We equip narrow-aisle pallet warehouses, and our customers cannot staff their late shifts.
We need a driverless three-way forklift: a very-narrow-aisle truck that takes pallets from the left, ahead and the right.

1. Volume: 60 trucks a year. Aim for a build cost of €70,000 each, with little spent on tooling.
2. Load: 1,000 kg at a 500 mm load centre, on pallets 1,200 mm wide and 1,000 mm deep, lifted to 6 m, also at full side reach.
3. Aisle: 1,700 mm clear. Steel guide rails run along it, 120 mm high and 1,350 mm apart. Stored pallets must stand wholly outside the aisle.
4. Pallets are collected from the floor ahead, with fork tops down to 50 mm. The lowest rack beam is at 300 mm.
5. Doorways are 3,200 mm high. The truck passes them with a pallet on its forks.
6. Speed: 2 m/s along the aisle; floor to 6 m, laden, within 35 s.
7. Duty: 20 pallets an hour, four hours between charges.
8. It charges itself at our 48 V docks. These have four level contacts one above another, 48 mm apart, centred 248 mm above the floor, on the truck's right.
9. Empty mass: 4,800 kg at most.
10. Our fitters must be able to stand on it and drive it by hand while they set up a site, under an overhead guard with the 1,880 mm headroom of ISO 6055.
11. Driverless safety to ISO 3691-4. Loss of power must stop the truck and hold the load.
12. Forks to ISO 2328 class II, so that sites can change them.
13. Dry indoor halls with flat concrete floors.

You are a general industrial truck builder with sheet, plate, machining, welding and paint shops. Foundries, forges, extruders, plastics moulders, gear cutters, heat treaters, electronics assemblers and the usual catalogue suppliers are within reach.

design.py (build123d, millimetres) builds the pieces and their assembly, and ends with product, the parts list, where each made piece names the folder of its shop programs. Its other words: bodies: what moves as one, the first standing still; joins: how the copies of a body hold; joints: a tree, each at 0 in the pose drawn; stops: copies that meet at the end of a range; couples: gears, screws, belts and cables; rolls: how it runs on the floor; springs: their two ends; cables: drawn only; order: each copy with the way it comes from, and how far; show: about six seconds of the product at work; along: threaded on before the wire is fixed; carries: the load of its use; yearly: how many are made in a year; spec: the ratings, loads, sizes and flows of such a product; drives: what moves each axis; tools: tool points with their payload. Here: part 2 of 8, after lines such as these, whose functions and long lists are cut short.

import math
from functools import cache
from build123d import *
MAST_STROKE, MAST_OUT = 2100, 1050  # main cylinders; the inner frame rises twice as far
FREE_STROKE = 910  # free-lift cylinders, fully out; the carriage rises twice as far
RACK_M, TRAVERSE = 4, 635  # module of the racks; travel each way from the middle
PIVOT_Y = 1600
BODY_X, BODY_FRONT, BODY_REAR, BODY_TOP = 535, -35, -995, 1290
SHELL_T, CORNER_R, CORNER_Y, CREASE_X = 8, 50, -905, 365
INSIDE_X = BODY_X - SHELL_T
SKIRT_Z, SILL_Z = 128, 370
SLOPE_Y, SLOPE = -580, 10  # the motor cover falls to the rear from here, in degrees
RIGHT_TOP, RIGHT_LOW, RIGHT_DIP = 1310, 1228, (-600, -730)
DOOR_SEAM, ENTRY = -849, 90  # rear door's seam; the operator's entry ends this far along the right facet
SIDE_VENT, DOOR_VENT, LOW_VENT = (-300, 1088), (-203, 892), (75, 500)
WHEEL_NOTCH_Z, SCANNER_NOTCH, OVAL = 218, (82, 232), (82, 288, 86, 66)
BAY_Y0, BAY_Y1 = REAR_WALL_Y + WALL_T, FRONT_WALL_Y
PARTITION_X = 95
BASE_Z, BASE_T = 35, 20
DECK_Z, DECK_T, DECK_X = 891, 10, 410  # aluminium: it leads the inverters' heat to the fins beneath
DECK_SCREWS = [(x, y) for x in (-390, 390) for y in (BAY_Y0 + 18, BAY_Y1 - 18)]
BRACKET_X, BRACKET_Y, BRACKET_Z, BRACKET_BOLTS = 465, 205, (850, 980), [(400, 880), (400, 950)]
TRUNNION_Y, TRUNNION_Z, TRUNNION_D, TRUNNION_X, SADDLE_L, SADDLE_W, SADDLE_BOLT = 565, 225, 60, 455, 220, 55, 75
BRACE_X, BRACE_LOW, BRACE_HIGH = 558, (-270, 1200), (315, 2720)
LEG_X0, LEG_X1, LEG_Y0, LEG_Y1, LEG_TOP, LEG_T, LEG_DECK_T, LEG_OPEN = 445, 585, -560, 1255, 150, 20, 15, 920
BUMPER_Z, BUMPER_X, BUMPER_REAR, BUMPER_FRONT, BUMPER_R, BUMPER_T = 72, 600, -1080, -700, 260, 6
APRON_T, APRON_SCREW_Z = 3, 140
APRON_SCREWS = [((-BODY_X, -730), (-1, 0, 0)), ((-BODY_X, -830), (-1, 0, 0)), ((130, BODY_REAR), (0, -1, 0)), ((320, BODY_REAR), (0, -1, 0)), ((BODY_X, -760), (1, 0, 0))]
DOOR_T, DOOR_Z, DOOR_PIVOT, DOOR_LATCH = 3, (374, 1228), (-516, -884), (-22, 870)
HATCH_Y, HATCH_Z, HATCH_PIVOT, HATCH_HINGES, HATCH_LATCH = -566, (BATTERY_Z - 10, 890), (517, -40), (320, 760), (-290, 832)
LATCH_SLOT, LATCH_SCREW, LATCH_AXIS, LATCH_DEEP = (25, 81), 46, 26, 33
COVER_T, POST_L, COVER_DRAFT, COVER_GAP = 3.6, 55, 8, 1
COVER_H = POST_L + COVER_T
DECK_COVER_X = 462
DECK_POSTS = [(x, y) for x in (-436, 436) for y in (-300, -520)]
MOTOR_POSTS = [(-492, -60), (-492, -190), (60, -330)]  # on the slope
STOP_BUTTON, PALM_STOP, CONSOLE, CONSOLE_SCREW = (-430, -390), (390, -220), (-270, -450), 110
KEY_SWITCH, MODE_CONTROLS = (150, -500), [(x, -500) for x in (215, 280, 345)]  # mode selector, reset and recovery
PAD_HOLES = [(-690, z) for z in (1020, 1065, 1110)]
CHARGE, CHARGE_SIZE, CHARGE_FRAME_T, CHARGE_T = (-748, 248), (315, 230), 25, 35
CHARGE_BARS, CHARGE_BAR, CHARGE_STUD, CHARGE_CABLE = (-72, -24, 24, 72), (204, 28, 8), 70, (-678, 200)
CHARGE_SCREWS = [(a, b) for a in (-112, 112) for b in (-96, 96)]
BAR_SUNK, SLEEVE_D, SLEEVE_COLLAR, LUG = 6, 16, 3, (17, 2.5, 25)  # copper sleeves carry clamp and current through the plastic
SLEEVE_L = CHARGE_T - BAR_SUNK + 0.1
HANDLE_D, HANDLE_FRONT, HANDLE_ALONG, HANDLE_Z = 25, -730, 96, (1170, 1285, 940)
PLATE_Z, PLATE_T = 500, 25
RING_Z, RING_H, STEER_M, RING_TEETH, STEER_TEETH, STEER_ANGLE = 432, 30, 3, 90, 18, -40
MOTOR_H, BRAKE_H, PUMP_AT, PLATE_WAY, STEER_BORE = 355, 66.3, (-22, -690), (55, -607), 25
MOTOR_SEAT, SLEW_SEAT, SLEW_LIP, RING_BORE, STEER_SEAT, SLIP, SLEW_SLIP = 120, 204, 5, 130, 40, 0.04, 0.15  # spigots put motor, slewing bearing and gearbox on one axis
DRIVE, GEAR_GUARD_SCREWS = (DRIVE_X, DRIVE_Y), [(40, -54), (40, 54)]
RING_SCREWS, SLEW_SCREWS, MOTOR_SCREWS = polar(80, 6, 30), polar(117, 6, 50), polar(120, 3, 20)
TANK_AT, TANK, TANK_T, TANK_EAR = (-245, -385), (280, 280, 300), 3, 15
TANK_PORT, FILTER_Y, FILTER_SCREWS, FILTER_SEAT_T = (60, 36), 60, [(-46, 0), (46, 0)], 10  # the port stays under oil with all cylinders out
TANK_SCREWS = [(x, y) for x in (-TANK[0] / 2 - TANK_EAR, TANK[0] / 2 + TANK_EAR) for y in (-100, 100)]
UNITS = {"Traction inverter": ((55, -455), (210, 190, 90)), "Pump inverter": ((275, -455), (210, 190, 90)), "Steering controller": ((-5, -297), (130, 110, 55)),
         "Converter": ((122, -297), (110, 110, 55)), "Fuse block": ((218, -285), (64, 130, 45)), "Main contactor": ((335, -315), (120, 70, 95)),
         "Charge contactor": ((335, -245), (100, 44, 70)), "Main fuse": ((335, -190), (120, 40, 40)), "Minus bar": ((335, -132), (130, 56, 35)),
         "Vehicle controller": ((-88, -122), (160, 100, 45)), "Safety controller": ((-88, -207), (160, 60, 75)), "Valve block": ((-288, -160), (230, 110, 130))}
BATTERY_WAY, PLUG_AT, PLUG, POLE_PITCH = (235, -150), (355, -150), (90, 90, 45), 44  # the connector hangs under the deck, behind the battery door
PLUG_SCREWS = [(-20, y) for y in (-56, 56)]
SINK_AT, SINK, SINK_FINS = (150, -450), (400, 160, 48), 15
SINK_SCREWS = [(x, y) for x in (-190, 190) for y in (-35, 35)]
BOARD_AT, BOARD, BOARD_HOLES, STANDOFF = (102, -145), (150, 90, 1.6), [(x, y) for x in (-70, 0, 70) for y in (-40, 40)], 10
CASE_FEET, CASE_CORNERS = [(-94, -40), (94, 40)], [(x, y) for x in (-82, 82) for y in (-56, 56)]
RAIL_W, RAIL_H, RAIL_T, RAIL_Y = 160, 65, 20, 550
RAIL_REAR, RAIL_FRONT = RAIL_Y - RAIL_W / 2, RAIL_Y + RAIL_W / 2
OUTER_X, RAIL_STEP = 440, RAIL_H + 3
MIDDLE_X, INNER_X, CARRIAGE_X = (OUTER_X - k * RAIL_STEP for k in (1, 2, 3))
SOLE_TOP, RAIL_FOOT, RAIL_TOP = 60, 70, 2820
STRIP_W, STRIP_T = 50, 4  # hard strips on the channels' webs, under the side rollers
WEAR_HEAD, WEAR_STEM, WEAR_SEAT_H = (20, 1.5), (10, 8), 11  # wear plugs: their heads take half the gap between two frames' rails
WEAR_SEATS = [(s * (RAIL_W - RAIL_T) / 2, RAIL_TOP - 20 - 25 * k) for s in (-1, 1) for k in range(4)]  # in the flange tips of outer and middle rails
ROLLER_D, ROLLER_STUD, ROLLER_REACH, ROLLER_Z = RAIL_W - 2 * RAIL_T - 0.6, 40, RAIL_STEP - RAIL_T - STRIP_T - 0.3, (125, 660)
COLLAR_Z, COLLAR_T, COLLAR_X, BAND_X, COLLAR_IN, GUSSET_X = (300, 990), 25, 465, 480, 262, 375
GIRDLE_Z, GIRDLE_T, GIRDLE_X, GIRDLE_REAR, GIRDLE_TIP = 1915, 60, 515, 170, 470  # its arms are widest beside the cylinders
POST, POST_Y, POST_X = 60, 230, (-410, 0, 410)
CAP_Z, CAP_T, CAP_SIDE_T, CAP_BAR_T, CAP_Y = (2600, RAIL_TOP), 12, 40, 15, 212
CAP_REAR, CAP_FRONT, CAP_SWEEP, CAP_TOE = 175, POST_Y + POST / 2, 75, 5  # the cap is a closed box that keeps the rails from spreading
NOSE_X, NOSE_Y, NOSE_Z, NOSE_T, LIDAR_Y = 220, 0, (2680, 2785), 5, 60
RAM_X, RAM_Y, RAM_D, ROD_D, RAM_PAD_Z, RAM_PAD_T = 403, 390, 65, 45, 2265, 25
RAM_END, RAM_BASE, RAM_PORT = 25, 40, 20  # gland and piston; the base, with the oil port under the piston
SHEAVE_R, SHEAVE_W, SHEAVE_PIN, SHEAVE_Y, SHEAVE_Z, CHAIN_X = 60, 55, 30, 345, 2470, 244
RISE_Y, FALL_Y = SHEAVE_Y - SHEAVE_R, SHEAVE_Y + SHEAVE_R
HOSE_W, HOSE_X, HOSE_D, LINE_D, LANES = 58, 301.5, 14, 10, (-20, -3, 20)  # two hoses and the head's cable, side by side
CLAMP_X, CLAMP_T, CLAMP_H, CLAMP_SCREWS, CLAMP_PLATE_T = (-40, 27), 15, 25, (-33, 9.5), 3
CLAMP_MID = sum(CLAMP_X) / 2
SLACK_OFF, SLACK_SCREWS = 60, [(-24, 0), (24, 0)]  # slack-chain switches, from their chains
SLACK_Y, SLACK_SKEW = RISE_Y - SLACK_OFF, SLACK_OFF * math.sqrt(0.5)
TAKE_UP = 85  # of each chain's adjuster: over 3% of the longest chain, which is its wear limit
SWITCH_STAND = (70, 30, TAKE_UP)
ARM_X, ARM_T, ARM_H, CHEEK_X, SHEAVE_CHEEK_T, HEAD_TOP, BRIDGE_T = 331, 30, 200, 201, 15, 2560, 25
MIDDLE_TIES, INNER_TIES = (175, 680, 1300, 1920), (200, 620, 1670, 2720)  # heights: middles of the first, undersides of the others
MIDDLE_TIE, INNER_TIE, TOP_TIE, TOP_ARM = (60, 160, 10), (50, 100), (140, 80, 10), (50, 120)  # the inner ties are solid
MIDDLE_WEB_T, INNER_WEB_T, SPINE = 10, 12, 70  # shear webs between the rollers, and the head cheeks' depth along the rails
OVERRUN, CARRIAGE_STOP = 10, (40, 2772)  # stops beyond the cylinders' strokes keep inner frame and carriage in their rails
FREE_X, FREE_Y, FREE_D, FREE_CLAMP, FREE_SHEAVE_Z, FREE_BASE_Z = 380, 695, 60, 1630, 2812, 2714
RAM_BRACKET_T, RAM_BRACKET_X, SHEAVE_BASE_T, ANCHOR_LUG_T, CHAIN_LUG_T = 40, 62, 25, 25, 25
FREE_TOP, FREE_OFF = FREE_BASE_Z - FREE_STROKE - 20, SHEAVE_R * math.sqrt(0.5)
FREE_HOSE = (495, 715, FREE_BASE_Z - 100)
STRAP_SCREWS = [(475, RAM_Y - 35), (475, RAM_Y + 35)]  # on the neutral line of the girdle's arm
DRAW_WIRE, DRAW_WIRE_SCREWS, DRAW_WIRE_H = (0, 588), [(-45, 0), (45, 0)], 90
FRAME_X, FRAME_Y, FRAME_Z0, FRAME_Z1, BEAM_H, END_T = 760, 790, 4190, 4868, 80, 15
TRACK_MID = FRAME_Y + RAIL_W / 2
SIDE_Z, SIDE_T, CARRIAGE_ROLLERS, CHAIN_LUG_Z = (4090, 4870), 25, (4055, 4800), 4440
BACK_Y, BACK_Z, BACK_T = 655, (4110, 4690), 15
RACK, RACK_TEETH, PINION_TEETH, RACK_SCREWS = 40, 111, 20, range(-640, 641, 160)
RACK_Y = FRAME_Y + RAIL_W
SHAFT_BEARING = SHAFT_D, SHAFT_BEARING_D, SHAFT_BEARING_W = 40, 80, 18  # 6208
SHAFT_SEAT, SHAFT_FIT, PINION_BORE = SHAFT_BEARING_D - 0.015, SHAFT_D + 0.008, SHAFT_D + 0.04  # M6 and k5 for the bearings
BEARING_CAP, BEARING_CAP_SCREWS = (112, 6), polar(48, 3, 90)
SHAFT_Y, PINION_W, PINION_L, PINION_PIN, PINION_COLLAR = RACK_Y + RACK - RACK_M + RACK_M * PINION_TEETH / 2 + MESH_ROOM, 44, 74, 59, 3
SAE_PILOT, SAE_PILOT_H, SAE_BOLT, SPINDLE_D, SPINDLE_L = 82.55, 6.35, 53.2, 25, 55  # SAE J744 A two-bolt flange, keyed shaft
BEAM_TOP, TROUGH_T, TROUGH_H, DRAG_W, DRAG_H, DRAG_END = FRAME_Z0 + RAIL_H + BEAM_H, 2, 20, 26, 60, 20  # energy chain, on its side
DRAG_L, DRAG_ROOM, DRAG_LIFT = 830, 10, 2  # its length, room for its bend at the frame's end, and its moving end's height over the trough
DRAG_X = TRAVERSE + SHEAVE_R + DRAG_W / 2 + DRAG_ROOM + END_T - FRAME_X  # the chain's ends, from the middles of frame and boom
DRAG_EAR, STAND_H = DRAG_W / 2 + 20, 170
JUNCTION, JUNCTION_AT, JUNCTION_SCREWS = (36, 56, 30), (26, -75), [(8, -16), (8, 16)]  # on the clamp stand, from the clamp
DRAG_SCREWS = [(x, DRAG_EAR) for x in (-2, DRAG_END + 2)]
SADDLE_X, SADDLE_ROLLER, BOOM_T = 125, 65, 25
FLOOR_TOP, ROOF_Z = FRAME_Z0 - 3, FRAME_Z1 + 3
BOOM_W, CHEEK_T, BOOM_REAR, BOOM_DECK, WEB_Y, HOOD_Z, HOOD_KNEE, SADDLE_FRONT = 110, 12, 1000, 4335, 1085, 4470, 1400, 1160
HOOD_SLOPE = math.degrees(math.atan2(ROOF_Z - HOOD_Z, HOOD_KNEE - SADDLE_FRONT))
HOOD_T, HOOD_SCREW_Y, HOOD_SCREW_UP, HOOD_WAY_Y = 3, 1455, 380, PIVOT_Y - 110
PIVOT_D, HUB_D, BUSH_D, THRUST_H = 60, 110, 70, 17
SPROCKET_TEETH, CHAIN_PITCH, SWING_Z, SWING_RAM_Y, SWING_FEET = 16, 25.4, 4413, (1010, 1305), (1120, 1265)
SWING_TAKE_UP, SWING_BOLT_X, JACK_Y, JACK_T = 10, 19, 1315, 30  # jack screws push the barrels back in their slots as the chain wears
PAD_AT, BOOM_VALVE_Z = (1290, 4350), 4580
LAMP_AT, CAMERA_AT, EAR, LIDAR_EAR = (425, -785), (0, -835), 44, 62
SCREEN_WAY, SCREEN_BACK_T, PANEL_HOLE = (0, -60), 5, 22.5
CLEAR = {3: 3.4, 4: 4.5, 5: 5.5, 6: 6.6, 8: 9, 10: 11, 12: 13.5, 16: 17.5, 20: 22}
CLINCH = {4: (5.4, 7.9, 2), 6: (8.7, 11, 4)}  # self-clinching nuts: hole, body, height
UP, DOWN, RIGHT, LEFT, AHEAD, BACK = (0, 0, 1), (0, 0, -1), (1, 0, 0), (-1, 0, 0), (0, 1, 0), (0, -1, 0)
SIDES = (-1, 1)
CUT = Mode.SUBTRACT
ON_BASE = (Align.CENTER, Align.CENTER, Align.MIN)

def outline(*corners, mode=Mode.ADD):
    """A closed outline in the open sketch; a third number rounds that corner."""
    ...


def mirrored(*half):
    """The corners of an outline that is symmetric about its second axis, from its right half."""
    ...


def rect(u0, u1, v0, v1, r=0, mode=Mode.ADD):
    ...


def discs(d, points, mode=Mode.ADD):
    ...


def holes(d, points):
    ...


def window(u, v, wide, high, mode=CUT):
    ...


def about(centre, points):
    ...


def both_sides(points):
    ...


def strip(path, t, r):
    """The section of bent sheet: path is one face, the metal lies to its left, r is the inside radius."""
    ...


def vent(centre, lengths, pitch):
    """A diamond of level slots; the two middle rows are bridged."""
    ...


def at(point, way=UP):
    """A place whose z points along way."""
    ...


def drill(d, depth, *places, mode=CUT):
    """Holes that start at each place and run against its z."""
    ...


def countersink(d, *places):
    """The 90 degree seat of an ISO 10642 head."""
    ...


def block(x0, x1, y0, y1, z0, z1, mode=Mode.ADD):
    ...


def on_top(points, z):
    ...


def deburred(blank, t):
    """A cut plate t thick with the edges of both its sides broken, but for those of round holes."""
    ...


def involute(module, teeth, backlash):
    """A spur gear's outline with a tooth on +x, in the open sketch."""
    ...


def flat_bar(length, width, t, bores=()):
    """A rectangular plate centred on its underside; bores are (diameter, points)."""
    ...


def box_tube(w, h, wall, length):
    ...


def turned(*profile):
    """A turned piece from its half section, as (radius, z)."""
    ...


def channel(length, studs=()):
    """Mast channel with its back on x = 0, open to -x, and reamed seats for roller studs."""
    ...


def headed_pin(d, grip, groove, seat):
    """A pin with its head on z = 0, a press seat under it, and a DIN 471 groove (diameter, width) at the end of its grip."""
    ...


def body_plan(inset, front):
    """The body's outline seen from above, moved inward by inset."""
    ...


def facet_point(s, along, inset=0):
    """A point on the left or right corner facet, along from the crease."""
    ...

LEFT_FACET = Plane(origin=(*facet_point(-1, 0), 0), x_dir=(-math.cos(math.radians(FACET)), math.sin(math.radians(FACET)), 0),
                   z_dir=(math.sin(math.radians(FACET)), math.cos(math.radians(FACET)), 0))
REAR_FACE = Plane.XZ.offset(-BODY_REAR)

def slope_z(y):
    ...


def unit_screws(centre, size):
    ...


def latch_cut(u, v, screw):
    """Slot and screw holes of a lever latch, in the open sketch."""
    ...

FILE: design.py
def rear_door_blank():
    low = slope_z(BODY_REAR) - 3
    with BuildPart() as door:
        with BuildSketch(Plane.XY.offset(DOOR_Z[0])):
            strip([(-BODY_X, DOOR_SEAM - 5), (-BODY_X, CORNER_Y), (-CREASE_X, BODY_REAR), (PARTITION_X + SHELL_T, BODY_REAR)], DOOR_T, CORNER_R - DOOR_T)
        extrude(amount=DOOR_Z[1] - DOOR_Z[0])
        with BuildSketch(LEFT_FACET):
            outline((-30, low), (20, low), (155, DOOR_Z[1]), (155, 1300), (-30, 1300))
            with Locations(*[(LOW_VENT[0], LOW_VENT[1] + 30 * k) for k in (-1.5, -0.5, 0.5, 1.5)]):
                SlotOverall(76, 11)
        extrude(amount=20, both=True, mode=CUT)
        with BuildSketch(REAR_FACE):
            rect(-370, 200, low, 1300)
            vent(DOOR_VENT, (40, 80, 115, 150, 150, 115, 80, 40), 29)
            latch_cut(*DOOR_LATCH, CLEAR[4])
        extrude(amount=20, both=True, mode=CUT)
    return door.part


def make_rear_door():
    return deburred(rear_door_blank(), DOOR_T)


def make_door_lug():  # fits the door's corner; origin on its pivot
    with BuildPart() as lug:
        with BuildSketch():
            outline(*about((-DOOR_PIVOT[0], -DOOR_PIVOT[1]), [(-BODY_X + DOOR_T, -868), (-505, -868), (-470, -895), facet_point(-1, 120, DOOR_T)]),
                    (-BODY_X + DOOR_T - DOOR_PIVOT[0], body_plan(DOOR_T, 0)[1][1] - DOOR_PIVOT[1], CORNER_R - DOOR_T))
            holes(8.3, [(0, 0)])
        extrude(amount=6)
    return lug.part


def make_pivot_lug():
    wall = -INSIDE_X - DOOR_PIVOT[0]
    with BuildPart() as lug:
        with BuildSketch():
            outline((wall, 140), (wall, 12), (-6, -10, 6), (20, -10, 8), (20, 60), (wall + 8, 140))
            holes(8, [(0, 0)])
        extrude(amount=8)
    return lug.part


def make_door_keeper():
    return flat_bar(PARTITION_X - DOOR_LATCH[0] + 20, 30, 8)


def battery_door_blank():
    with BuildPart() as door:
        with BuildSketch(Plane.YZ):
            rect(HATCH_Y + 3, BODY_FRONT, HATCH_Z[0] + 3, HATCH_Z[1] - 3)
            with BuildSketch(mode=CUT):
                latch_cut(*HATCH_LATCH, 4)
        extrude(amount=SHELL_T)
    return door.part


def make_battery_door():
    return deburred(battery_door_blank(), SHELL_T)


def make_hatch_keeper():
    return flat_bar(60, 30, LATCH_DEEP - SHELL_T)


def make_latch_cam():
    with BuildPart() as cam:
        with BuildSketch():
            rect(-10, 10, -11, 56, 8)
            Rectangle(8.2, 8.2, mode=CUT)
        extrude(amount=4)
    return cam.part


def cover_body(corners, wall=0):
    """The outside of a formed cover, or with wall the room inside it."""
    with BuildPart() as body:
        with BuildSketch(Plane.XY.offset(COVER_GAP)):
            outline(*corners)
            if wall:
                offset(amount=-wall / math.cos(math.radians(COVER_DRAFT)))
        extrude(amount=COVER_H - COVER_GAP - wall, taper=COVER_DRAFT)
        fillet(body.edges().group_by(Axis.Z)[-1], 12 - wall)
    return body.part


DECK_COVER = [(DECK_COVER_X, -50, 30), (-DECK_COVER_X, -50, 30), (-DECK_COVER_X, -210, 15), (-BODY_X, -210, 30), (-BODY_X, SLOPE_Y + 2, 30), (DECK_COVER_X, SLOPE_Y + 2, 30)]
MOTOR_COVER = [(x, (y - SLOPE_Y) / math.cos(math.radians(SLOPE)), r) for x, y, r in
               [(PARTITION_X + SHELL_T, SLOPE_Y - 2, 25), (-BODY_X, SLOPE_Y - 2, 25), (-BODY_X, CORNER_Y, CORNER_R), (-CREASE_X, BODY_REAR, CORNER_R), (PARTITION_X + SHELL_T, BODY_REAR, 25)]]


def make_deck_cover():
    with BuildPart() as cover:
        add(cover_body(DECK_COVER))
        add(cover_body(DECK_COVER, COVER_T), mode=CUT)
        drill(CLEAR[6], 10, *on_top(DECK_POSTS + about(CONSOLE, both_sides([(CONSOLE_SCREW, 0)])), COVER_H))
        drill(PANEL_HOLE, 10, *on_top([STOP_BUTTON, PALM_STOP, KEY_SWITCH, CONSOLE, *MODE_CONTROLS], COVER_H))
    return cover.part


def make_motor_cover():
    with BuildPart() as cover:
        add(cover_body(MOTOR_COVER))
        add(cover_body(MOTOR_COVER, COVER_T), mode=CUT)
        drill(CLEAR[6], 10, *on_top(MOTOR_POSTS, COVER_H))
    return cover.part


def make_back_pad():
    with BuildPart() as pad:
        with BuildSketch(Plane.YZ):
            outline((-872, 950, 20), (-600, 950, 40), (-600, RIGHT_LOW, 20), (HANDLE_FRONT + 20, RIGHT_LOW), (HANDLE_FRONT + 20, HANDLE_Z[0] - 8), (HANDLE_FRONT - 45, HANDLE_Z[0] - 8), (HANDLE_FRONT - 45, RIGHT_LOW), (-872, RIGHT_LOW, 10))
            holes(18, PAD_HOLES)
        extrude(amount=25)
    return pad.part


HANDLE_ENDS = (INSIDE_X - HANDLE_D / 2, HANDLE_FRONT), facet_point(1, HANDLE_ALONG, SHELL_T + HANDLE_D / 2)
HANDLE_SPAN, HANDLE_R = math.dist(*HANDLE_ENDS), 60


def make_grab_handle():
    with BuildPart() as handle:
        with BuildLine(Plane.XZ):
            FilletPolyline((0, 0), (0, HANDLE_Z[1] - HANDLE_Z[0]), (HANDLE_SPAN, HANDLE_Z[1] - HANDLE_Z[0]), (HANDLE_SPAN, HANDLE_Z[2] - HANDLE_Z[0]), radius=HANDLE_R)
        with BuildSketch():
            Circle(HANDLE_D / 2)
            Circle(HANDLE_D / 2 - 3, mode=CUT)
        sweep()
    return handle.part


# ======== Bumper, scanner bracket, charging block
BUMPER_LINE = mirrored((BUMPER_X, BUMPER_FRONT), (BUMPER_X, BUMPER_REAR, BUMPER_R))


def make_bumper_plate():
    with BuildPart() as plate:
        with BuildSketch():
            outline(*BUMPER_LINE)
            outline(*body_plan(SHELL_T + APRON_T, 0), mode=CUT)
        extrude(amount=BUMPER_T)
    return plate.part


def make_bumper_apron():
    foot = BUMPER_Z + BUMPER_T
    with BuildPart() as apron:
        with BuildSketch(Plane.XY.offset(foot)):
            outline(*body_plan(SHELL_T, BUMPER_FRONT))
            outline(*body_plan(SHELL_T + APRON_T, 0), mode=CUT)
        extrude(amount=APRON_SCREW_Z + 14 - foot)
        with BuildSketch(Plane.XY.offset(SKIRT_Z - 6)):  # clear of the wheel notch and the scanner
            outline(facet_point(-1, 140, 40), facet_point(-1, 140, -20), (-400, -1050), (100, -1050), (100, -900))
        extrude(amount=50, mode=CUT)
        y, z = about(CHARGE, CHARGE_SCREWS)[0]  # clears a screw of the charging block
        block(INSIDE_X - 2 * APRON_T, BODY_X, y - 8, y + 8, z - 8, z + 8, CUT)
        drill(CLINCH[6][0], SHELL_T + APRON_T, *[at((*p, APRON_SCREW_Z), way) for p, way in APRON_SCREWS])
    return apron.part


def make_scanner_bracket():  # origin inside the skirt, at the top of its notch
    with BuildPart() as bracket:
        with BuildSketch(Plane.YZ):
            strip([(0, 30), (0, -4), (-60, -4)], 3, 3)
        extrude(amount=SCANNER_NOTCH[0] - 9, both=True)
        drill(CLINCH[6][0], 3, *[at((s * 18, 0, 18), BACK) for s in SIDES])
        drill(CLEAR[4], 3, *[Pos(s * 20, -35, -4) for s in SIDES])
    return bracket.part


def make_charge_frame():
    with BuildPart() as frame:
        with BuildSketch():
            RectangleRounded(*CHARGE_SIZE, 6)
            rect(-92, 96, -88, 88, 6, mode=CUT)  # room for the terminals
            rect(-26, 2, -130, -100, mode=CUT)  # clears a bumper screw
            holes(CLEAR[8], CHARGE_SCREWS)
        extrude(amount=CHARGE_FRAME_T)
    return frame.part


def make_charge_block():
    with BuildPart() as body:
        Box(*CHARGE_SIZE, CHARGE_T, align=ON_BASE)
        chamfer(body.edges().group_by(Axis.Z)[-1], 8)
        with BuildSketch(Plane.XY.offset(CHARGE_T)):
            with Locations(*[(0, b) for b in CHARGE_BARS]):
                RectangleRounded(CHARGE_BAR[0] + 0.6, CHARGE_BAR[1] + 0.6, 6.3)
        extrude(amount=-BAR_SUNK, mode=CUT)
        drill(CLEAR[8], CHARGE_T, *on_top(CHARGE_SCREWS, CHARGE_T))
        drill(SLEEVE_D, CHARGE_T, *on_top(both_sides([(CHARGE_STUD, b) for b in CHARGE_BARS]), CHARGE_T))
    return body.part


def make_charge_bar():
    with BuildPart() as bar:
        with BuildSketch():
            RectangleRounded(*CHARGE_BAR[:2], 6)
            holes(CLEAR[8], both_sides([(CHARGE_STUD, 0)]))
        extrude(amount=CHARGE_BAR[2])
        countersink(8, *on_top(both_sides([(CHARGE_STUD, 0)]), CHARGE_BAR[2]))
    return bar.part


def make_contact_sleeve():
    bore, r = CLEAR[8] / 2, SLEEVE_D / 2 - 0.1
    return turned((bore, -SLEEVE_COLLAR), (11, -SLEEVE_COLLAR), (11, 0), (r, 0), (r, SLEEVE_L - 0.5), (r - 0.5, SLEEVE_L), (bore, SLEEVE_L))


# ======== Steering gears, deck and tank
def make_ring_gear():
    with BuildPart() as gear:
        with BuildSketch():
            involute(STEER_M, RING_TEETH, 0.2)
            holes(RING_BORE, [(0, 0)])
            holes(CLEAR[10], RING_SCREWS)
        extrude(amount=RING_H)
    return gear.part


def make_steering_pinion():
    with BuildPart() as pinion:
        with BuildSketch():
            involute(STEER_M, STEER_TEETH, 0.2)
            holes(STEER_BORE, [(0, 0)])
            rect(0, STEER_BORE / 2 + 3.3, -4, 4, mode=CUT)  # DIN 6885 keyway
        extrude(amount=RING_H + 2)
    return pinion.part


def make_gear_guard():  # keeps fingers from the nip; origin on the pinion's axis under the drive plate, the ring toward -x
    side, floor = STEER_M * (STEER_TEETH + 2) / 2 + 5, RING_Z - 9 - PLATE_Z
    with BuildPart() as guard:
        with BuildSketch(Plane.YZ.offset(-52)):
            strip(mirrored((side + 29, 0), (side, 0), (side, floor)), 3, 3)
        extrude(amount=137)
        for s in SIDES:
            block(-60, -23, s * (side - 5), s * 100, floor - 10, 10, CUT)
        drill(CLEAR[6], 3, *on_top(GEAR_GUARD_SCREWS, 0))
    return guard.part


def make_deck_plate():
    with BuildPart() as deck:
        with BuildSketch():
            rect(-DECK_X, DECK_X, BAY_Y0 + 4, BAY_Y1 - 4, 8)
            holes(CLEAR[8], DECK_SCREWS)
            holes(8, about(TANK_AT, TANK_SCREWS))
            holes(6, [p for unit in UNITS.values() for p in unit_screws(*unit)])
            holes(6, about(PLUG_AT, PLUG_SCREWS) + about(SINK_AT, SINK_SCREWS))
            holes(4, about(BOARD_AT, CASE_FEET))
            window(*BATTERY_WAY, 52, 110)
        extrude(amount=DECK_T)
    return deck.part


def make_tank_base():
    return flat_bar(TANK[0] + 4 * TANK_EAR - 10, TANK[1] + 10, 4, [(CLEAR[8], TANK_SCREWS)])


def make_tank_hood():
    with BuildPart() as hood:
        with BuildSketch(Plane.XZ):
            strip([(TANK[0] / 2, TANK[2]), (-TANK[0] / 2, TANK[2]), (-TANK[0] / 2, 0)], TANK_T, TANK_T)
        extrude(amount=TANK[1] / 2, both=True)
        drill(62, TANK_T, Pos(0, FILTER_Y, TANK[2]))  # return filter
    return hood.part


def make_filter_seat():
    return flat_bar(116, 86, FILTER_SEAT_T, [(62, [(0, 0)]), (5, FILTER_SCREWS)])


def make_tank_side():
    return flat_bar(TANK[1], TANK[2] - TANK_T, TANK_T)


def tank_end(port):
    half, top = TANK[0] / 2 - TANK_T, TANK[2] - TANK_T
    with BuildPart() as end:
        with BuildSketch(Plane.XZ):
            outline((half, 0), (half, top), (-half, top, TANK_T), (-half, 0))
            if port:
                holes(30, [TANK_PORT])
        extrude(amount=TANK_T / 2, both=True)
    return end.part


def make_tank_front():
    return tank_end(False)


def make_tank_back():
    return tank_end(True)


def make_tank_port():
    return turned((9, -6), (14.9, -6), (14.9, 0), (19, 0), (19, 6), (13, 6), (13, 24), (12, 25), (9, 25))


def make_valve_board():
    with BuildPart() as board:
        with BuildSketch():
            Rectangle(*BOARD[:2])
            holes(3.2, BOARD_HOLES)
        extrude(amount=BOARD[2])
    return board.part


# ======== Outer mast
def plugged_rail(foot, studs=()):
    """A rail whose foot is at this height, with reamed seats for the wear plugs at its head."""
    with BuildPart() as rail:
        add(channel(RAIL_TOP - foot, [z - foot for z in studs]))
        drill(WEAR_STEM[0], WEAR_SEAT_H, *[at((-RAIL_H, y, z - foot), LEFT) for y, z in WEAR_SEATS])
    return rail.part


def make_outer_rail():
    return plugged_rail(SOLE_TOP)


def make_middle_rail():
    return plugged_rail(RAIL_FOOT, ROLLER_Z)


def make_wear_plug():  # under a side load the next frame leans on it, with the bare, greased back of its rail
    head, high, stem, deep = WEAR_HEAD[0] / 2, WEAR_HEAD[1], WEAR_STEM[0] / 2 + 0.02, WEAR_STEM[1]
    return turned((0, -deep), (stem - 0.5, -deep), (stem, 0.5 - deep), (stem, 0), (head, 0), (head, high - 0.5), (head - 0.5, high), (0, high))


def make_mast_rail():  # inner frame; it takes the carriage's stop screw
    with BuildPart() as rail:
        add(channel(RAIL_TOP - RAIL_FOOT, [z - RAIL_FOOT for z in ROLLER_Z]))
        drill(16, RAIL_T, at((0, CARRIAGE_STOP[0], CARRIAGE_STOP[1] - RAIL_FOOT), RIGHT))
    return rail.part


def make_thrust_strip():  # stitch-welded along both edges
    return flat_bar(STRIP_W, RAIL_TOP - RAIL_FOOT, STRIP_T)


def mast_sole_blank():
    with BuildPart() as sole:
        with BuildSketch():
            rect(-OUTER_X, OUTER_X, CAP_Y + CAP_T, RAIL_FRONT)
            rect(-60, 60, DRAW_WIRE[1], BACK_Y + 10, 10)  # tongue for the height encoder
            holes(CLEAR[12], both_sides([(RAM_X, RAM_Y)]))
            holes(6, about(DRAW_WIRE, DRAW_WIRE_SCREWS))
        extrude(amount=SOLE_TOP - BASE_Z)
        countersink(12, *[at((s * RAM_X, RAM_Y, 0), DOWN) for s in SIDES])
    return sole.part


def make_mast_sole():
    return deburred(mast_sole_blank(), SOLE_TOP - BASE_Z)


def make_foot_side():
    with BuildPart() as side:
        with BuildSketch(Plane.YZ):
            rect(CAP_Y, RAIL_FRONT, LEG_TOP + 5, COLLAR_Z[0])
            holes(40, [(TRUNNION_Y, TRUNNION_Z)])
        extrude(amount=CAP_T)
    return side.part


def make_foot_back():
    ways = both_sides([(RAM_X, SOLE_TOP + RAM_PORT - (BASE_Z + COLLAR_Z[0]) / 2)])  # for the cylinders' hoses
    return flat_bar(2 * OUTER_X, COLLAR_Z[0] - BASE_Z, CAP_T, [(36, ways)])


def make_trunnion():
    r, end = TRUNNION_D / 2 - 0.05, TRUNNION_X + SADDLE_W - OUTER_X - CAP_T
    return turned((0, -CAP_T), (18.8, -CAP_T), (19.8, 1 - CAP_T), (19.8, 0), (r, 0), (r, end - 2), (r - 2, end), (0, end))

def collar_sketch(*outside):
    """A frame round the back of the mast. Gussets stiffen its arms against the side rollers' thrust, and sweep round the cylinders so that no corner is sharp."""
    sweep_r = OUTER_X - RAM_X
    outline(*mirrored((GUSSET_X, COLLAR_IN, 30), (GUSSET_X, RAM_Y - sweep_r, 12), (OUTER_X, RAM_Y - sweep_r, sweep_r), (OUTER_X, RAIL_FRONT - 12), *outside))


def make_mast_collar():
    with BuildPart() as collar:
        with BuildSketch():
            collar_sketch((COLLAR_X, RAIL_FRONT - 12), (COLLAR_X, POST_Y - 35, 12))
        extrude(amount=COLLAR_T)
    return collar.part


def mast_girdle_blank():
    seat = RISE_Y - CLAMP_T
    with BuildPart() as girdle:
        with BuildSketch():
            collar_sketch((GIRDLE_TIP, RAIL_FRONT - 12), (GIRDLE_X, RAIL_REAR - 20, 200), (GIRDLE_X, RAM_Y - 80, 200), (GIRDLE_TIP, GIRDLE_REAR, 45))
            for s in SIDES:  # tongues for the chain anchors, seats for the hose clamps
                rect(s * (CHAIN_X - 30), s * (HOSE_X + CLAMP_X[0] - 0.5), POST_Y, RISE_Y + 26, 10)
                rect(s * CHAIN_X, s * (GUSSET_X + 5), POST_Y, seat)
            holes(CLEAR[16], both_sides([(CHAIN_X, RISE_Y)]))
        extrude(amount=GIRDLE_T)
        drill(8, 28, *on_top(both_sides(STRAP_SCREWS), GIRDLE_T))
        drill(6, 18, *[at((s * (HOSE_X + x), seat, GIRDLE_T / 2), AHEAD) for s in SIDES for x in CLAMP_SCREWS])
    return girdle.part


def make_mast_girdle():
    return deburred(mast_girdle_blank(), GIRDLE_T)


def make_switch_stand():  # lifts a slack-chain switch above the adjuster
    with BuildPart() as stand:
        Box(*SWITCH_STAND, align=ON_BASE)
        drill(5, 18, *on_top(SLACK_SCREWS, TAKE_UP))
    return stand.part


def make_hose_clamp():  # one half; its grooves are 0.5 under the lines' sizes
    with BuildPart() as clamp:
        with BuildSketch():
            rect(*CLAMP_X, 0, CLAMP_T)
            for x, d in zip(LANES, (HOSE_D, HOSE_D, LINE_D)):
                holes(d - 0.5, [(x, 0)])
        extrude(amount=CLAMP_H / 2, both=True)
        drill(CLEAR[6], CLAMP_T, *[at((x, CLAMP_T, 0), AHEAD) for x in CLAMP_SCREWS])
    return clamp.part


def make_clamp_plate():  # spreads the screws' load over the plastic
    return flat_bar(CLAMP_X[1] - CLAMP_X[0], CLAMP_H, CLAMP_PLATE_T, [(CLEAR[6], [(x - CLAMP_MID, 0) for x in CLAMP_SCREWS])])


BAND_Y0, BAND_H = BRACKET_Y + 20, COLLAR_Z[1] - BRACKET_Z[0]


def make_band_side():
    return flat_bar(RAIL_FRONT - 12 - BAND_Y0, BAND_H, BAND_X - OUTER_X)


def make_band_back():  # shims between it and the brackets set the mast plumb
    return flat_bar(2 * OUTER_X, BAND_H, 20, [(16, both_sides([(x, z - BRACKET_Z[0] - BAND_H / 2) for x, z in BRACKET_BOLTS]))])


def make_lower_post():
    return box_tube(POST, POST, 6, GIRDLE_Z - COLLAR_Z[1] - COLLAR_T)


def make_upper_post():
    return box_tube(POST, POST, 6, CAP_Z[0] - GIRDLE_Z - GIRDLE_T)


def make_cap_side():
    with BuildPart() as side:
        with BuildSketch(Plane.YZ):
            outline((CAP_REAR, CAP_Z[0]), (360, CAP_Z[0], 40), (RAIL_REAR, 2535, 40), (RAIL_FRONT, 2535), (RAIL_FRONT, CAP_Z[1], 15), (CAP_REAR, CAP_Z[1]))
            holes(25, [BRACE_HIGH])
        extrude(amount=CAP_SIDE_T)
    return side.part


def make_cap_bar():  # sweeps into each side and runs out in a soft toe
    toe = CAP_FRONT + CAP_SWEEP + CAP_TOE
    with BuildPart() as bar:
        with BuildSketch():
            outline(*mirrored((OUTER_X - CAP_TOE, CAP_FRONT, CAP_SWEEP), (OUTER_X - CAP_TOE, toe), (OUTER_X, toe), (OUTER_X, CAP_REAR)))
        extrude(amount=CAP_BAR_T)
    return bar.part


def make_cap_back():
    return flat_bar(2 * OUTER_X, CAP_Z[1] - CAP_Z[0] - 2 * CAP_BAR_T, CAP_BAR_T)


def make_cap_front():  # closes the cap to a box
    return flat_bar(2 * OUTER_X, CAP_Z[1] - CAP_Z[0] - 2 * CAP_BAR_T, CAP_BAR_T)


def make_nose_wall():
    with BuildPart() as wall:
        with BuildSketch():
            strip([(-NOSE_X, CAP_REAR), (-NOSE_X, NOSE_Y), (NOSE_X, NOSE_Y), (NOSE_X, CAP_REAR)], NOSE_T, CORNER_R - NOSE_T)
        extrude(amount=NOSE_Z[1] - NOSE_Z[0])
        with BuildSketch(Plane.XZ.offset(-NOSE_Y)):
            with Locations((0, 52)):
                SlotOverall(66, 22, rotation=90)
        extrude(amount=-NOSE_T, mode=CUT)
    return wall.part


def make_nose_plate():
    with BuildPart() as plate:
        with BuildSketch():
            outline(*mirrored((NOSE_X, CAP_REAR), (NOSE_X, NOSE_Y, CORNER_R)))
            holes(25, [(0, LIDAR_Y)])
            holes(5, both_sides([(LIDAR_EAR, LIDAR_Y)]))
        extrude(amount=NOSE_T)
    return plate.part


def make_cylinder_strap():  # origin on the cylinder's axis
    with BuildPart() as strap:
        with BuildSketch():
            rect(-38, STRAP_SCREWS[0][0] - RAM_X + 17, -50, 50, 10)
            holes(RAM_D + 0.6, [(0, 0)])
            holes(CLEAR[8], about((-RAM_X, -RAM_Y), STRAP_SCREWS))
        extrude(amount=6)
    return strap.part


# ======== Middle and inner mast
TIE_Y, ARM_REAR = SHEAVE_Y + 1, SHEAVE_Y - 35


def make_middle_tie():
    return box_tube(*MIDDLE_TIE, 2 * ARM_X)


def make_tie_arm():
    return flat_bar(RAIL_REAR - ARM_REAR, ARM_H, ARM_T)


MIDDLE_WEB_H = MIDDLE_TIES[1] - MIDDLE_TIES[0] - MIDDLE_TIE[1]


def make_middle_web():
    return flat_bar(2 * ARM_X, MIDDLE_WEB_H, MIDDLE_WEB_T)


def make_head_cheek():  # runs along the rail from the last tie to the top arm, and keeps it from twisting under the side rollers
    foot, top, rear = MIDDLE_TIES[-1] + ARM_H / 2, RAIL_TOP - TOP_ARM[1], SHEAVE_Y - 65
    with BuildPart() as cheek:
        with BuildSketch(Plane.YZ):
            outline((RAM_Y - 50, RAM_PAD_Z), (RAIL_REAR - SPINE, RAM_PAD_Z - 80, 60), (RAIL_REAR - SPINE, foot), (RAIL_REAR, foot), (RAIL_REAR, top), (rear, top), (rear, SHEAVE_Z - 70, 30))
            rect(rear, SHEAVE_Y + 66, HEAD_TOP, HEAD_TOP + BRIDGE_T + 1, mode=CUT)  # takes the bridge
            holes(SHEAVE_PIN, [(SHEAVE_Y, SHEAVE_Z)])
        extrude(amount=ARM_T)
    return cheek.part


def make_sheave_cheek():  # origin on the pin
    with BuildPart() as cheek:
        with BuildSketch(Plane.YZ):
            outline(*mirrored((65, HEAD_TOP - SHEAVE_Z), (45, -45, 35)))
            holes(SHEAVE_PIN, [(0, 0)])
        extrude(amount=SHEAVE_CHEEK_T)
    return cheek.part


def make_head_bridge():
    return flat_bar(ARM_X + ARM_T - CHEEK_X, 130, BRIDGE_T)


def make_rod_pad():  # origin on the cylinder's axis
    inner, rear, step = ARM_X + ARM_T - RAM_X, RAIL_REAR - RAM_Y, MIDDLE_X - RAM_X
    with BuildPart() as pad:
        with BuildSketch():
            outline((inner, -45), (32, -45, 20), (32, 40), (step, rear - 10), (step, rear), (inner, rear))
            holes(CLEAR[20], [(0, 0)])
        extrude(amount=RAM_PAD_T)
    return pad.part


TOP_TIE_Y, TOP_TIE_Z, INNER_TIE_Y = 345, RAIL_TOP - 10 - TOP_TIE[1] / 2, RAIL_REAR - INNER_TIE[0] / 2
TOP_ARM_REAR = TOP_TIE_Y - TOP_TIE[0] / 2 - 8


def make_top_tie():
    return box_tube(*TOP_TIE, 2 * (MIDDLE_X - TOP_ARM[0]))


def make_top_arm():
    return flat_bar(RAIL_REAR - TOP_ARM_REAR, TOP_ARM[1], TOP_ARM[0])


def make_inner_tie():
    return flat_bar(*INNER_TIE, 2 * INNER_X)


INNER_BAYS = [high - low - INNER_TIE[1] for low, high in zip(INNER_TIES, INNER_TIES[1:])]


def make_inner_web():
    return flat_bar(2 * INNER_X, INNER_BAYS[0], INNER_WEB_T)


def make_inner_post():
    return box_tube(INNER_TIE[1], INNER_TIE[0], 6, INNER_BAYS[1])


def make_anchor_lug():  # origin on the chain; its arm carries a hose clamp
    front, row = RAIL_REAR - FALL_Y - 10, HOSE_X - CHAIN_X
    with BuildPart() as lug:
        with BuildSketch():
            outline((-25, front), (-25, -24, 20), (row + CLAMP_X[0] - 0.5, -24, 12), (row + CLAMP_X[0] - 0.5, CLAMP_T), (row + CLAMP_X[1], CLAMP_T), (row + CLAMP_X[1], front))
            holes(CLEAR[16], [(0, 0)])
        extrude(amount=ANCHOR_LUG_T)
        drill(6, 18, *[at((row + x, CLAMP_T, ANCHOR_LUG_T / 2), BACK) for x in CLAMP_SCREWS])
    return lug.part


OVERRUN_LUG = (40 + INNER_TIE[0] - INNER_WEB_T, 60, 25)
OVERRUN_Z = TOP_TIE_Z - TOP_TIE[1] / 2 - MAST_STROKE - OVERRUN - OVERRUN_LUG[1] / 2


def make_overrun_lug():  # on the inner frame; it comes up under the top tie
    return flat_bar(*OVERRUN_LUG)


def make_hose_lug():  # on the right ram foot; origin on the hoses' row
    root = FREE_X + RAM_BRACKET_X - FREE_HOSE[0]
    with BuildPart() as lug:
        with BuildSketch():
            outline((root, -10), (CLAMP_X[0] - 1, -10), (CLAMP_X[0] - 1, CLAMP_T), (CLAMP_X[1], CLAMP_T), (CLAMP_X[1], CLAMP_T + 25, 8), (root, CLAMP_T + 25))
        extrude(amount=CLAMP_H / 2, both=True)
        drill(6, 18, *[at((x, CLAMP_T, 0), BACK) for x in CLAMP_SCREWS])
    return lug.part


REST_X, REST_Z = (CARRIAGE_X - SIDE_T, INNER_X - 5), SIDE_Z[0] - 2 * MAST_OUT - 2 * FREE_STROKE


def make_carriage_rest():  # the lowered carriage stands on it
    return flat_bar(REST_X[1] - REST_X[0], 30, 25)


def ram_bracket(bore, anchor):
    """Reaches from the inner rail to a free-lift cylinder; origin on the cylinder's axis."""
    rail, near, far = RAIL_FRONT - FREE_Y, INNER_X - RAIL_H - FREE_X, INNER_X - FREE_X
    with BuildPart() as bracket:
        with BuildSketch():
            outline((near, rail), (far, rail), (far + 6, rail + 5), (RAM_BRACKET_X, rail + 5, 10), (RAM_BRACKET_X, -22, 10), (30, 10), (-36, 15), (near, rail + 30))
            Circle(38)
            holes(bore, [(0, 0)])
            if anchor:
                holes(CLEAR[16], [(FREE_OFF, -FREE_OFF)])
                rect(0, 70, -13, 45, mode=CUT)  # lets the oil port pass
        extrude(amount=RAM_BRACKET_T)
    return bracket.part


def make_ram_foot():
    return ram_bracket(CLEAR[12], False)


def make_ram_clamp():
    return ram_bracket(FREE_D + 2, True)


FORK_GAP, FORK_CHEEK_H = SHEAVE_W + 1, 170


def make_sheave_base():  # tapped M24 for the rod
    return flat_bar(70, FORK_GAP + 20, SHEAVE_BASE_T, [(24, [(0, 0)])])


def make_sheave_side():
    return flat_bar(70, FORK_CHEEK_H, 10, [(SHEAVE_PIN, [(0, FREE_SHEAVE_Z - FREE_BASE_Z - SHEAVE_BASE_T - FORK_CHEEK_H / 2)])])


def make_chain_guard():
    return flat_bar(70, FORK_GAP + 20, 10)


HOSE_ARM_X = FREE_HOSE[0] - HOSE_W / 2 - 0.5 - FREE_X


def make_hose_arm():  # origin under the right sheave base
    with BuildPart() as arm:
        with BuildSketch(Plane.XZ):
            strip([(HOSE_ARM_X, -135), (HOSE_ARM_X, 0), (-33, 0)], 8, 10)
        extrude(amount=48, both=True)
        for x0, x1, y0, y1 in ((-40, 30, -50, -30), (30, 100, -50, -18), (-40, -10, 30, 50)):  # clear of both falls of the chain
            block(x0, x1, y0, y1, -140, 5, CUT)
        drill(ROD_D + 2, 8, Pos(0, 0, 0))
        drill(SHEAVE_PIN, 8, at((HOSE_ARM_X, FREE_HOSE[1] - FREE_Y, FREE_HOSE[2] - FREE_BASE_Z), RIGHT))
    return arm.part


def make_hose_sheave():
    rim, root = SHEAVE_R + 8, SHEAVE_R - 7.5
    grooves = [c for z in LANES for c in ((rim, z - 7.5), (root, z - 7.5), (root, z + 7.5), (rim, z + 7.5))]
    return turned((SHEAVE_PIN / 2 + 0.15, -HOSE_W / 2), (rim, -HOSE_W / 2), *grooves, (rim, HOSE_W / 2), (SHEAVE_PIN / 2 + 0.15, HOSE_W / 2))


MAIN_GRIP, FREE_GRIP, HOSE_GRIP = ARM_X + ARM_T - CHEEK_X + 0.8, FORK_GAP + 20.8, HOSE_W + 9


def make_main_sheave_pin():
    return headed_pin(SHEAVE_PIN, MAIN_GRIP, (28.6, 1.6), SHEAVE_CHEEK_T)


def make_free_sheave_pin():
    return headed_pin(SHEAVE_PIN, FREE_GRIP, (28.6, 1.6), 10)


def make_hose_sheave_pin():
    return headed_pin(SHEAVE_PIN, HOSE_GRIP, (28.6, 1.6), 8)


# ======== Carriage and traverse frame
def make_carriage_side():
    with BuildPart() as side:
        with BuildSketch(Plane.YZ):
            rear, front, foot = RAIL_REAR + 12, RAIL_Y + 52, CARRIAGE_ROLLERS[0] - 50
            outline((rear, foot, 45), (front, foot, 45), (front, SIDE_Z[0], 15), (FRAME_Y - 90, SIDE_Z[0]), (FRAME_Y, FRAME_Z0), (FRAME_Y, SIDE_Z[1] - 2), (rear, SIDE_Z[1] - 2, 20))
            holes(ROLLER_STUD, [(RAIL_Y, z) for z in CARRIAGE_ROLLERS])
            with Locations((700, 4765)):
                SlotOverall(110, 60, rotation=90, mode=CUT)
        extrude(amount=SIDE_T)
    return side.part


def make_carriage_back():
    return flat_bar(2 * (CARRIAGE_X - SIDE_T), BACK_Z[1] - BACK_Z[0], BACK_T, [(70, [(0, -140), (0, 0), (0, 140)])])


def make_chain_lug():  # origin on the chain; its ear carries a slack-chain switch
    root = CARRIAGE_X - FREE_X + FREE_OFF
    with BuildPart() as lug:
        with BuildSketch():
            outline((root, -17), (17, -17, 16), (17, 42, 16), (-28, 87, 10), (-67, 48, 16), (root, 48))
            holes(CLEAR[16], [(0, 0)])
            with Locations(Pos(-SLACK_SKEW, SLACK_SKEW) * Rot(0, 0, 45)):
                holes(5, SLACK_SCREWS)
        extrude(amount=CHAIN_LUG_T)
    return lug.part


def make_frame_beam():
    half = FRAME_X - END_T
    with BuildPart() as beam:
        add(box_tube(RAIL_W, BEAM_H, 6, 2 * half))
        drill(5, 6, *[at((y - SHEAVE_R, BEAM_H / 2, half + DRAG_X + x), AHEAD) for x, y in DRAG_SCREWS])  # the energy chain's fixed end
    return beam.part


def make_frame_track():
    return channel(2 * FRAME_X)


def make_track_strip():
    return flat_bar(2 * FRAME_X, STRIP_W, STRIP_T)


def make_chain_trough():  # on the lower beam; its rear wall is cut away where the lines come in
    half, end = SHEAVE_R + DRAG_W / 2 + 0.5 + 2 * TROUGH_T, FRAME_X - END_T - 1
    with BuildPart() as trough:
        with BuildSketch(Plane.YZ):
            strip([(-half, TROUGH_H), (-half, 0), (half, 0), (half, TROUGH_H)], TROUGH_T, TROUGH_T)
        extrude(amount=end, both=True)
        block(40, FRAME_X, -half, 30 - RAIL_W / 2, 0, TROUGH_H, CUT)
        drill(CLEAR[5], TROUGH_T, *on_top(about((DRAG_X, -SHEAVE_R), DRAG_SCREWS), TROUGH_T))
    return trough.part


def make_clamp_stand():  # on the lower beam; origin on the hoses' row, at the clamp
    with BuildPart() as stand:
        with BuildSketch(Plane.XZ.offset(-CLAMP_T)):
            rect(CLAMP_X[0] - 5, JUNCTION_AT[0] + JUNCTION[0] / 2 + 5, CLAMP_H / 2 + 2 - STAND_H, CLAMP_H / 2 + 2)
            holes(6, [(x, 0) for x in CLAMP_SCREWS])
            holes(4, about(JUNCTION_AT, JUNCTION_SCREWS))
        extrude(amount=-25)
    return stand.part


def make_frame_eye():
    with BuildPart() as eye:
        with BuildSketch():
            outline(*mirrored((15, -60), (15, 10), (30, 20, 6), (30, 75, 12)))
            holes(20, [(0, 48)])
        extrude(amount=10)
    return eye.part


STOP_BOLTS = [(y, -45) for y in (-45, 45)]
END_H = FRAME_Z1 - FRAME_Z0 - 2 * RAIL_H


def make_frame_end():
    return flat_bar(RAIL_W, END_H, END_T, [(10, [(y, s * (END_H / 2 - 35)) for y, _ in STOP_BOLTS for s in SIDES])])


def make_track_stop():  # origin at the track's back
    with BuildPart() as stop:
        with BuildSketch():
            rect(-RAIL_W / 2, RAIL_W / 2, -60, RAIL_H, 5)
            holes(CLEAR[10], [(y, -35) for y, _ in STOP_BOLTS])
        extrude(amount=10)
    return stop.part


RACK_L = RACK_TEETH * math.pi * RACK_M


def make_rack_ledge():
    return flat_bar(RACK_L, 28, 15, [(CLEAR[10], [(x, 1) for x in RACK_SCREWS])])


def make_rack():  # back on y = 0, a gap in the middle
    pitch, lean, line = math.pi * RACK_M, math.tan(math.radians(20)), RACK - RACK_M
    half = pitch / 4 + 0.1
    with BuildSketch() as gap:
        outline(*mirrored((half - 1.25 * RACK_M * lean, line - 1.25 * RACK_M, 0.5), (half + (RACK_M + 1) * lean, RACK + 1)))
    with BuildPart() as rack:
        with BuildSketch():
            rect(-RACK_L / 2, RACK_L / 2, 0, RACK)
            with GridLocations(pitch, 0, RACK_TEETH, 1):
                add(gap.sketch, mode=CUT)
            holes(10, [(x, 15) for x in RACK_SCREWS])
        extrude(amount=RACK / 2, both=True)
    return rack.part


def make_sensor_flag():
    with BuildPart() as flag:
        with BuildSketch(Plane.YZ):
            strip([(0, -50), (0, 8), (-170, 8)], 3, 3)
        extrude(amount=58, both=True)
    return flag.part


SENSOR_PLATE_T = 6


def sensor_plate_blank():
    with BuildPart() as plate:
        with BuildSketch(Plane.YZ):
            outline((-90, -170), (70, -170), (70, -60), (-20, -60), (-20, 75), (150, 75), (150, 140), (-90, 140))
            holes(30, [(35, -RAIL_H - 35)])  # clears the stop's bolt
        extrude(amount=SENSOR_PLATE_T)
    return plate.part


def make_sensor_plate():
    return deburred(sensor_plate_blank(), SENSOR_PLATE_T)


# ======== Boom; y and z as in the truck, x from the boom's middle
ROLLER_SEATS = both_sides([(SADDLE_ROLLER, TRACK_MID)])
MOTOR_BOLTS, ROOF_WAY_Y = both_sides([(SAE_BOLT, SHAFT_Y)]), 1120


def boom_floor_blank():
    with BuildPart() as floor:
        with BuildSketch():
            outline(*mirrored((SADDLE_X, FRAME_Y + 25, 20), (SADDLE_X, BOOM_REAR), (BOOM_W, BOOM_REAR + 100), (BOOM_W, PIVOT_Y)))
            discs(2 * BOOM_W, [(0, PIVOT_Y)])
            holes(ROLLER_STUD, ROLLER_SEATS)
            holes(SHAFT_SEAT, [(0, SHAFT_Y)])
            holes(6, about((0, SHAFT_Y), BEARING_CAP_SCREWS))
            holes(HUB_D + 0.1, [(0, PIVOT_Y)])
        extrude(amount=BOOM_T)
    return floor.part


def make_boom_floor():
    return deburred(boom_floor_blank(), BOOM_T)


def bearing_cap_blank():  # its spigot carries the lower bearing's outer ring
    bore, spigot, rim, high = SHAFT_BEARING_D / 2 - 4, SHAFT_BEARING_D / 2 - 0.1, BEARING_CAP[0] / 2, BOOM_T - SHAFT_BEARING_W
    return turned((bore, -BEARING_CAP[1]), (rim, -BEARING_CAP[1]), (rim, 0), (spigot, 0), (spigot, high - 0.5), (spigot - 0.5, high), (bore, high))


def make_bearing_cap():
    with BuildPart() as cap:
        add(bearing_cap_blank())
        drill(CLEAR[6], BEARING_CAP[1], *on_top(BEARING_CAP_SCREWS, 0))
    return cap.part


def boom_roof_blank():
    with BuildPart() as roof:
        with BuildSketch():
            outline(*mirrored((SADDLE_X, FRAME_Y + 25, 20), (SADDLE_X, BOOM_REAR), (BOOM_W + 5, SADDLE_FRONT, 10)))
            holes(ROLLER_STUD, ROLLER_SEATS)
            holes(SHAFT_SEAT, [(0, SHAFT_Y)])
            holes(12, MOTOR_BOLTS)
            window(0, ROOF_WAY_Y, 70, 28)
        extrude(amount=BOOM_T)
    return roof.part


def make_boom_roof():
    with BuildPart() as roof:
        add(deburred(boom_roof_blank(), BOOM_T))
        drill(SAE_PILOT, BOOM_T - SHAFT_BEARING_W, Pos(0, SHAFT_Y, BOOM_T))  # takes the motor's pilot
    return roof.part


DRIVER_T = 10
DRIVER_Z = BEAM_TOP + TROUGH_T + DRAG_LIFT + DRAG_H - 6 - DRIVER_T


def make_chain_driver():  # takes the energy chain's moving end along
    with BuildPart() as driver:
        with BuildSketch():
            outline(*mirrored((BOOM_W - 2, RACK_Y + 2, 10), (BOOM_W - 2, BOOM_REAR), (BOOM_W - 30, BOOM_REAR), (BOOM_W - 30, RACK_Y + 32, 10)))
            holes(5, about((DRAG_X, TRACK_MID + SHEAVE_R), DRAG_SCREWS))
        extrude(amount=DRIVER_T)
    return driver.part


def make_boom_deck():
    inside = BOOM_W - CHEEK_T
    with BuildPart() as deck:
        with BuildSketch():
            rect(-inside, inside, WEB_Y, PIVOT_Y)
            discs(2 * inside, [(0, PIVOT_Y)])
            holes(HUB_D + 0.1, [(0, PIVOT_Y)])
        extrude(amount=BOOM_T)
    return deck.part


SWING_LUG = 26
SEAT_H, SEAT_SCREWS = SWING_Z - SWING_LUG / 2 - BOOM_DECK, both_sides([(SWING_BOLT_X, y) for y in SWING_FEET])
SEAT_Y, SEAT_W = (WEB_Y + 10, JACK_Y + JACK_T), 70
SWING_LUG_END = SWING_FEET[1] + SWING_TAKE_UP + 22


def make_cylinder_seat():
    return flat_bar(SEAT_W, SEAT_Y[1] - SEAT_Y[0], SEAT_H, [(16, about((0, -sum(SEAT_Y) / 2), SEAT_SCREWS))])


def make_jack_block():  # origin between its screws
    with BuildPart() as jack:
        with BuildSketch():
            rect(-SEAT_W / 2, SEAT_W / 2, -SWING_LUG / 2, JACK_T - SWING_LUG / 2)
            holes(12, both_sides([(SWING_BOLT_X, 0)]))
        extrude(amount=JACK_T)
    return jack.part


HOOD_RUN = (-math.cos(math.radians(HOOD_SLOPE)), math.sin(math.radians(HOOD_SLOPE)))
HOOD_NORMAL = (0, HOOD_RUN[1], -HOOD_RUN[0])
HOOD_SEATS = [((HOOD_SCREW_Y, HOOD_Z), UP), ((HOOD_KNEE + HOOD_SCREW_UP * HOOD_RUN[0], HOOD_Z + HOOD_SCREW_UP * HOOD_RUN[1]), HOOD_NORMAL)]
PINION_Z = (FLOOR_TOP + PINION_COLLAR, ROOF_Z - PINION_COLLAR - 1)
PIN_Z = (PINION_Z[0] + PINION_PIN, PINION_Z[1] - PINION_PIN)
PAD_SCREWS = both_sides([(30, 0)])


def make_boom_cheek():
    with BuildPart() as cheek:
        with BuildSketch(Plane.YZ):
            outline((BOOM_REAR, FLOOR_TOP), (PIVOT_Y, FLOOR_TOP), (PIVOT_Y, BOOM_DECK), (1490, BOOM_DECK, 12), (1490, HOOD_Z), (HOOD_KNEE, HOOD_Z, 6), (SADDLE_FRONT, ROOF_Z), (BOOM_REAR, ROOF_Z))
            holes(26, [(SHAFT_Y, z) for z in PIN_Z])  # for the pinions' pins
            holes(6, about(PAD_AT, PAD_SCREWS))
        extrude(amount=CHEEK_T / 2, both=True)
        drill(6, 20, *[at((0, *p), way) for p, way in HOOD_SEATS])
    return cheek.part


WEB_Z, BOOM_VALVE, BOOM_VALVE_SCREWS, LINES_Z = (4480, 4760), (190, 100, 70), both_sides([(82, 0)]), 4700


def make_boom_web():
    mid = sum(WEB_Z) / 2
    with BuildPart() as web:
        with BuildSketch():
            Rectangle(2 * (BOOM_W - CHEEK_T), WEB_Z[1] - WEB_Z[0])
            holes(6, about((0, BOOM_VALVE_Z - mid), BOOM_VALVE_SCREWS))
            window(-BOOM_W, LINES_Z - mid - 10, 190, 64)  # for the lines from the energy chain
        extrude(amount=CHEEK_T)
    return web.part


HUB_L, THRUST_SEAT = BOOM_DECK - FLOOR_TOP + BOOM_T, 84.98
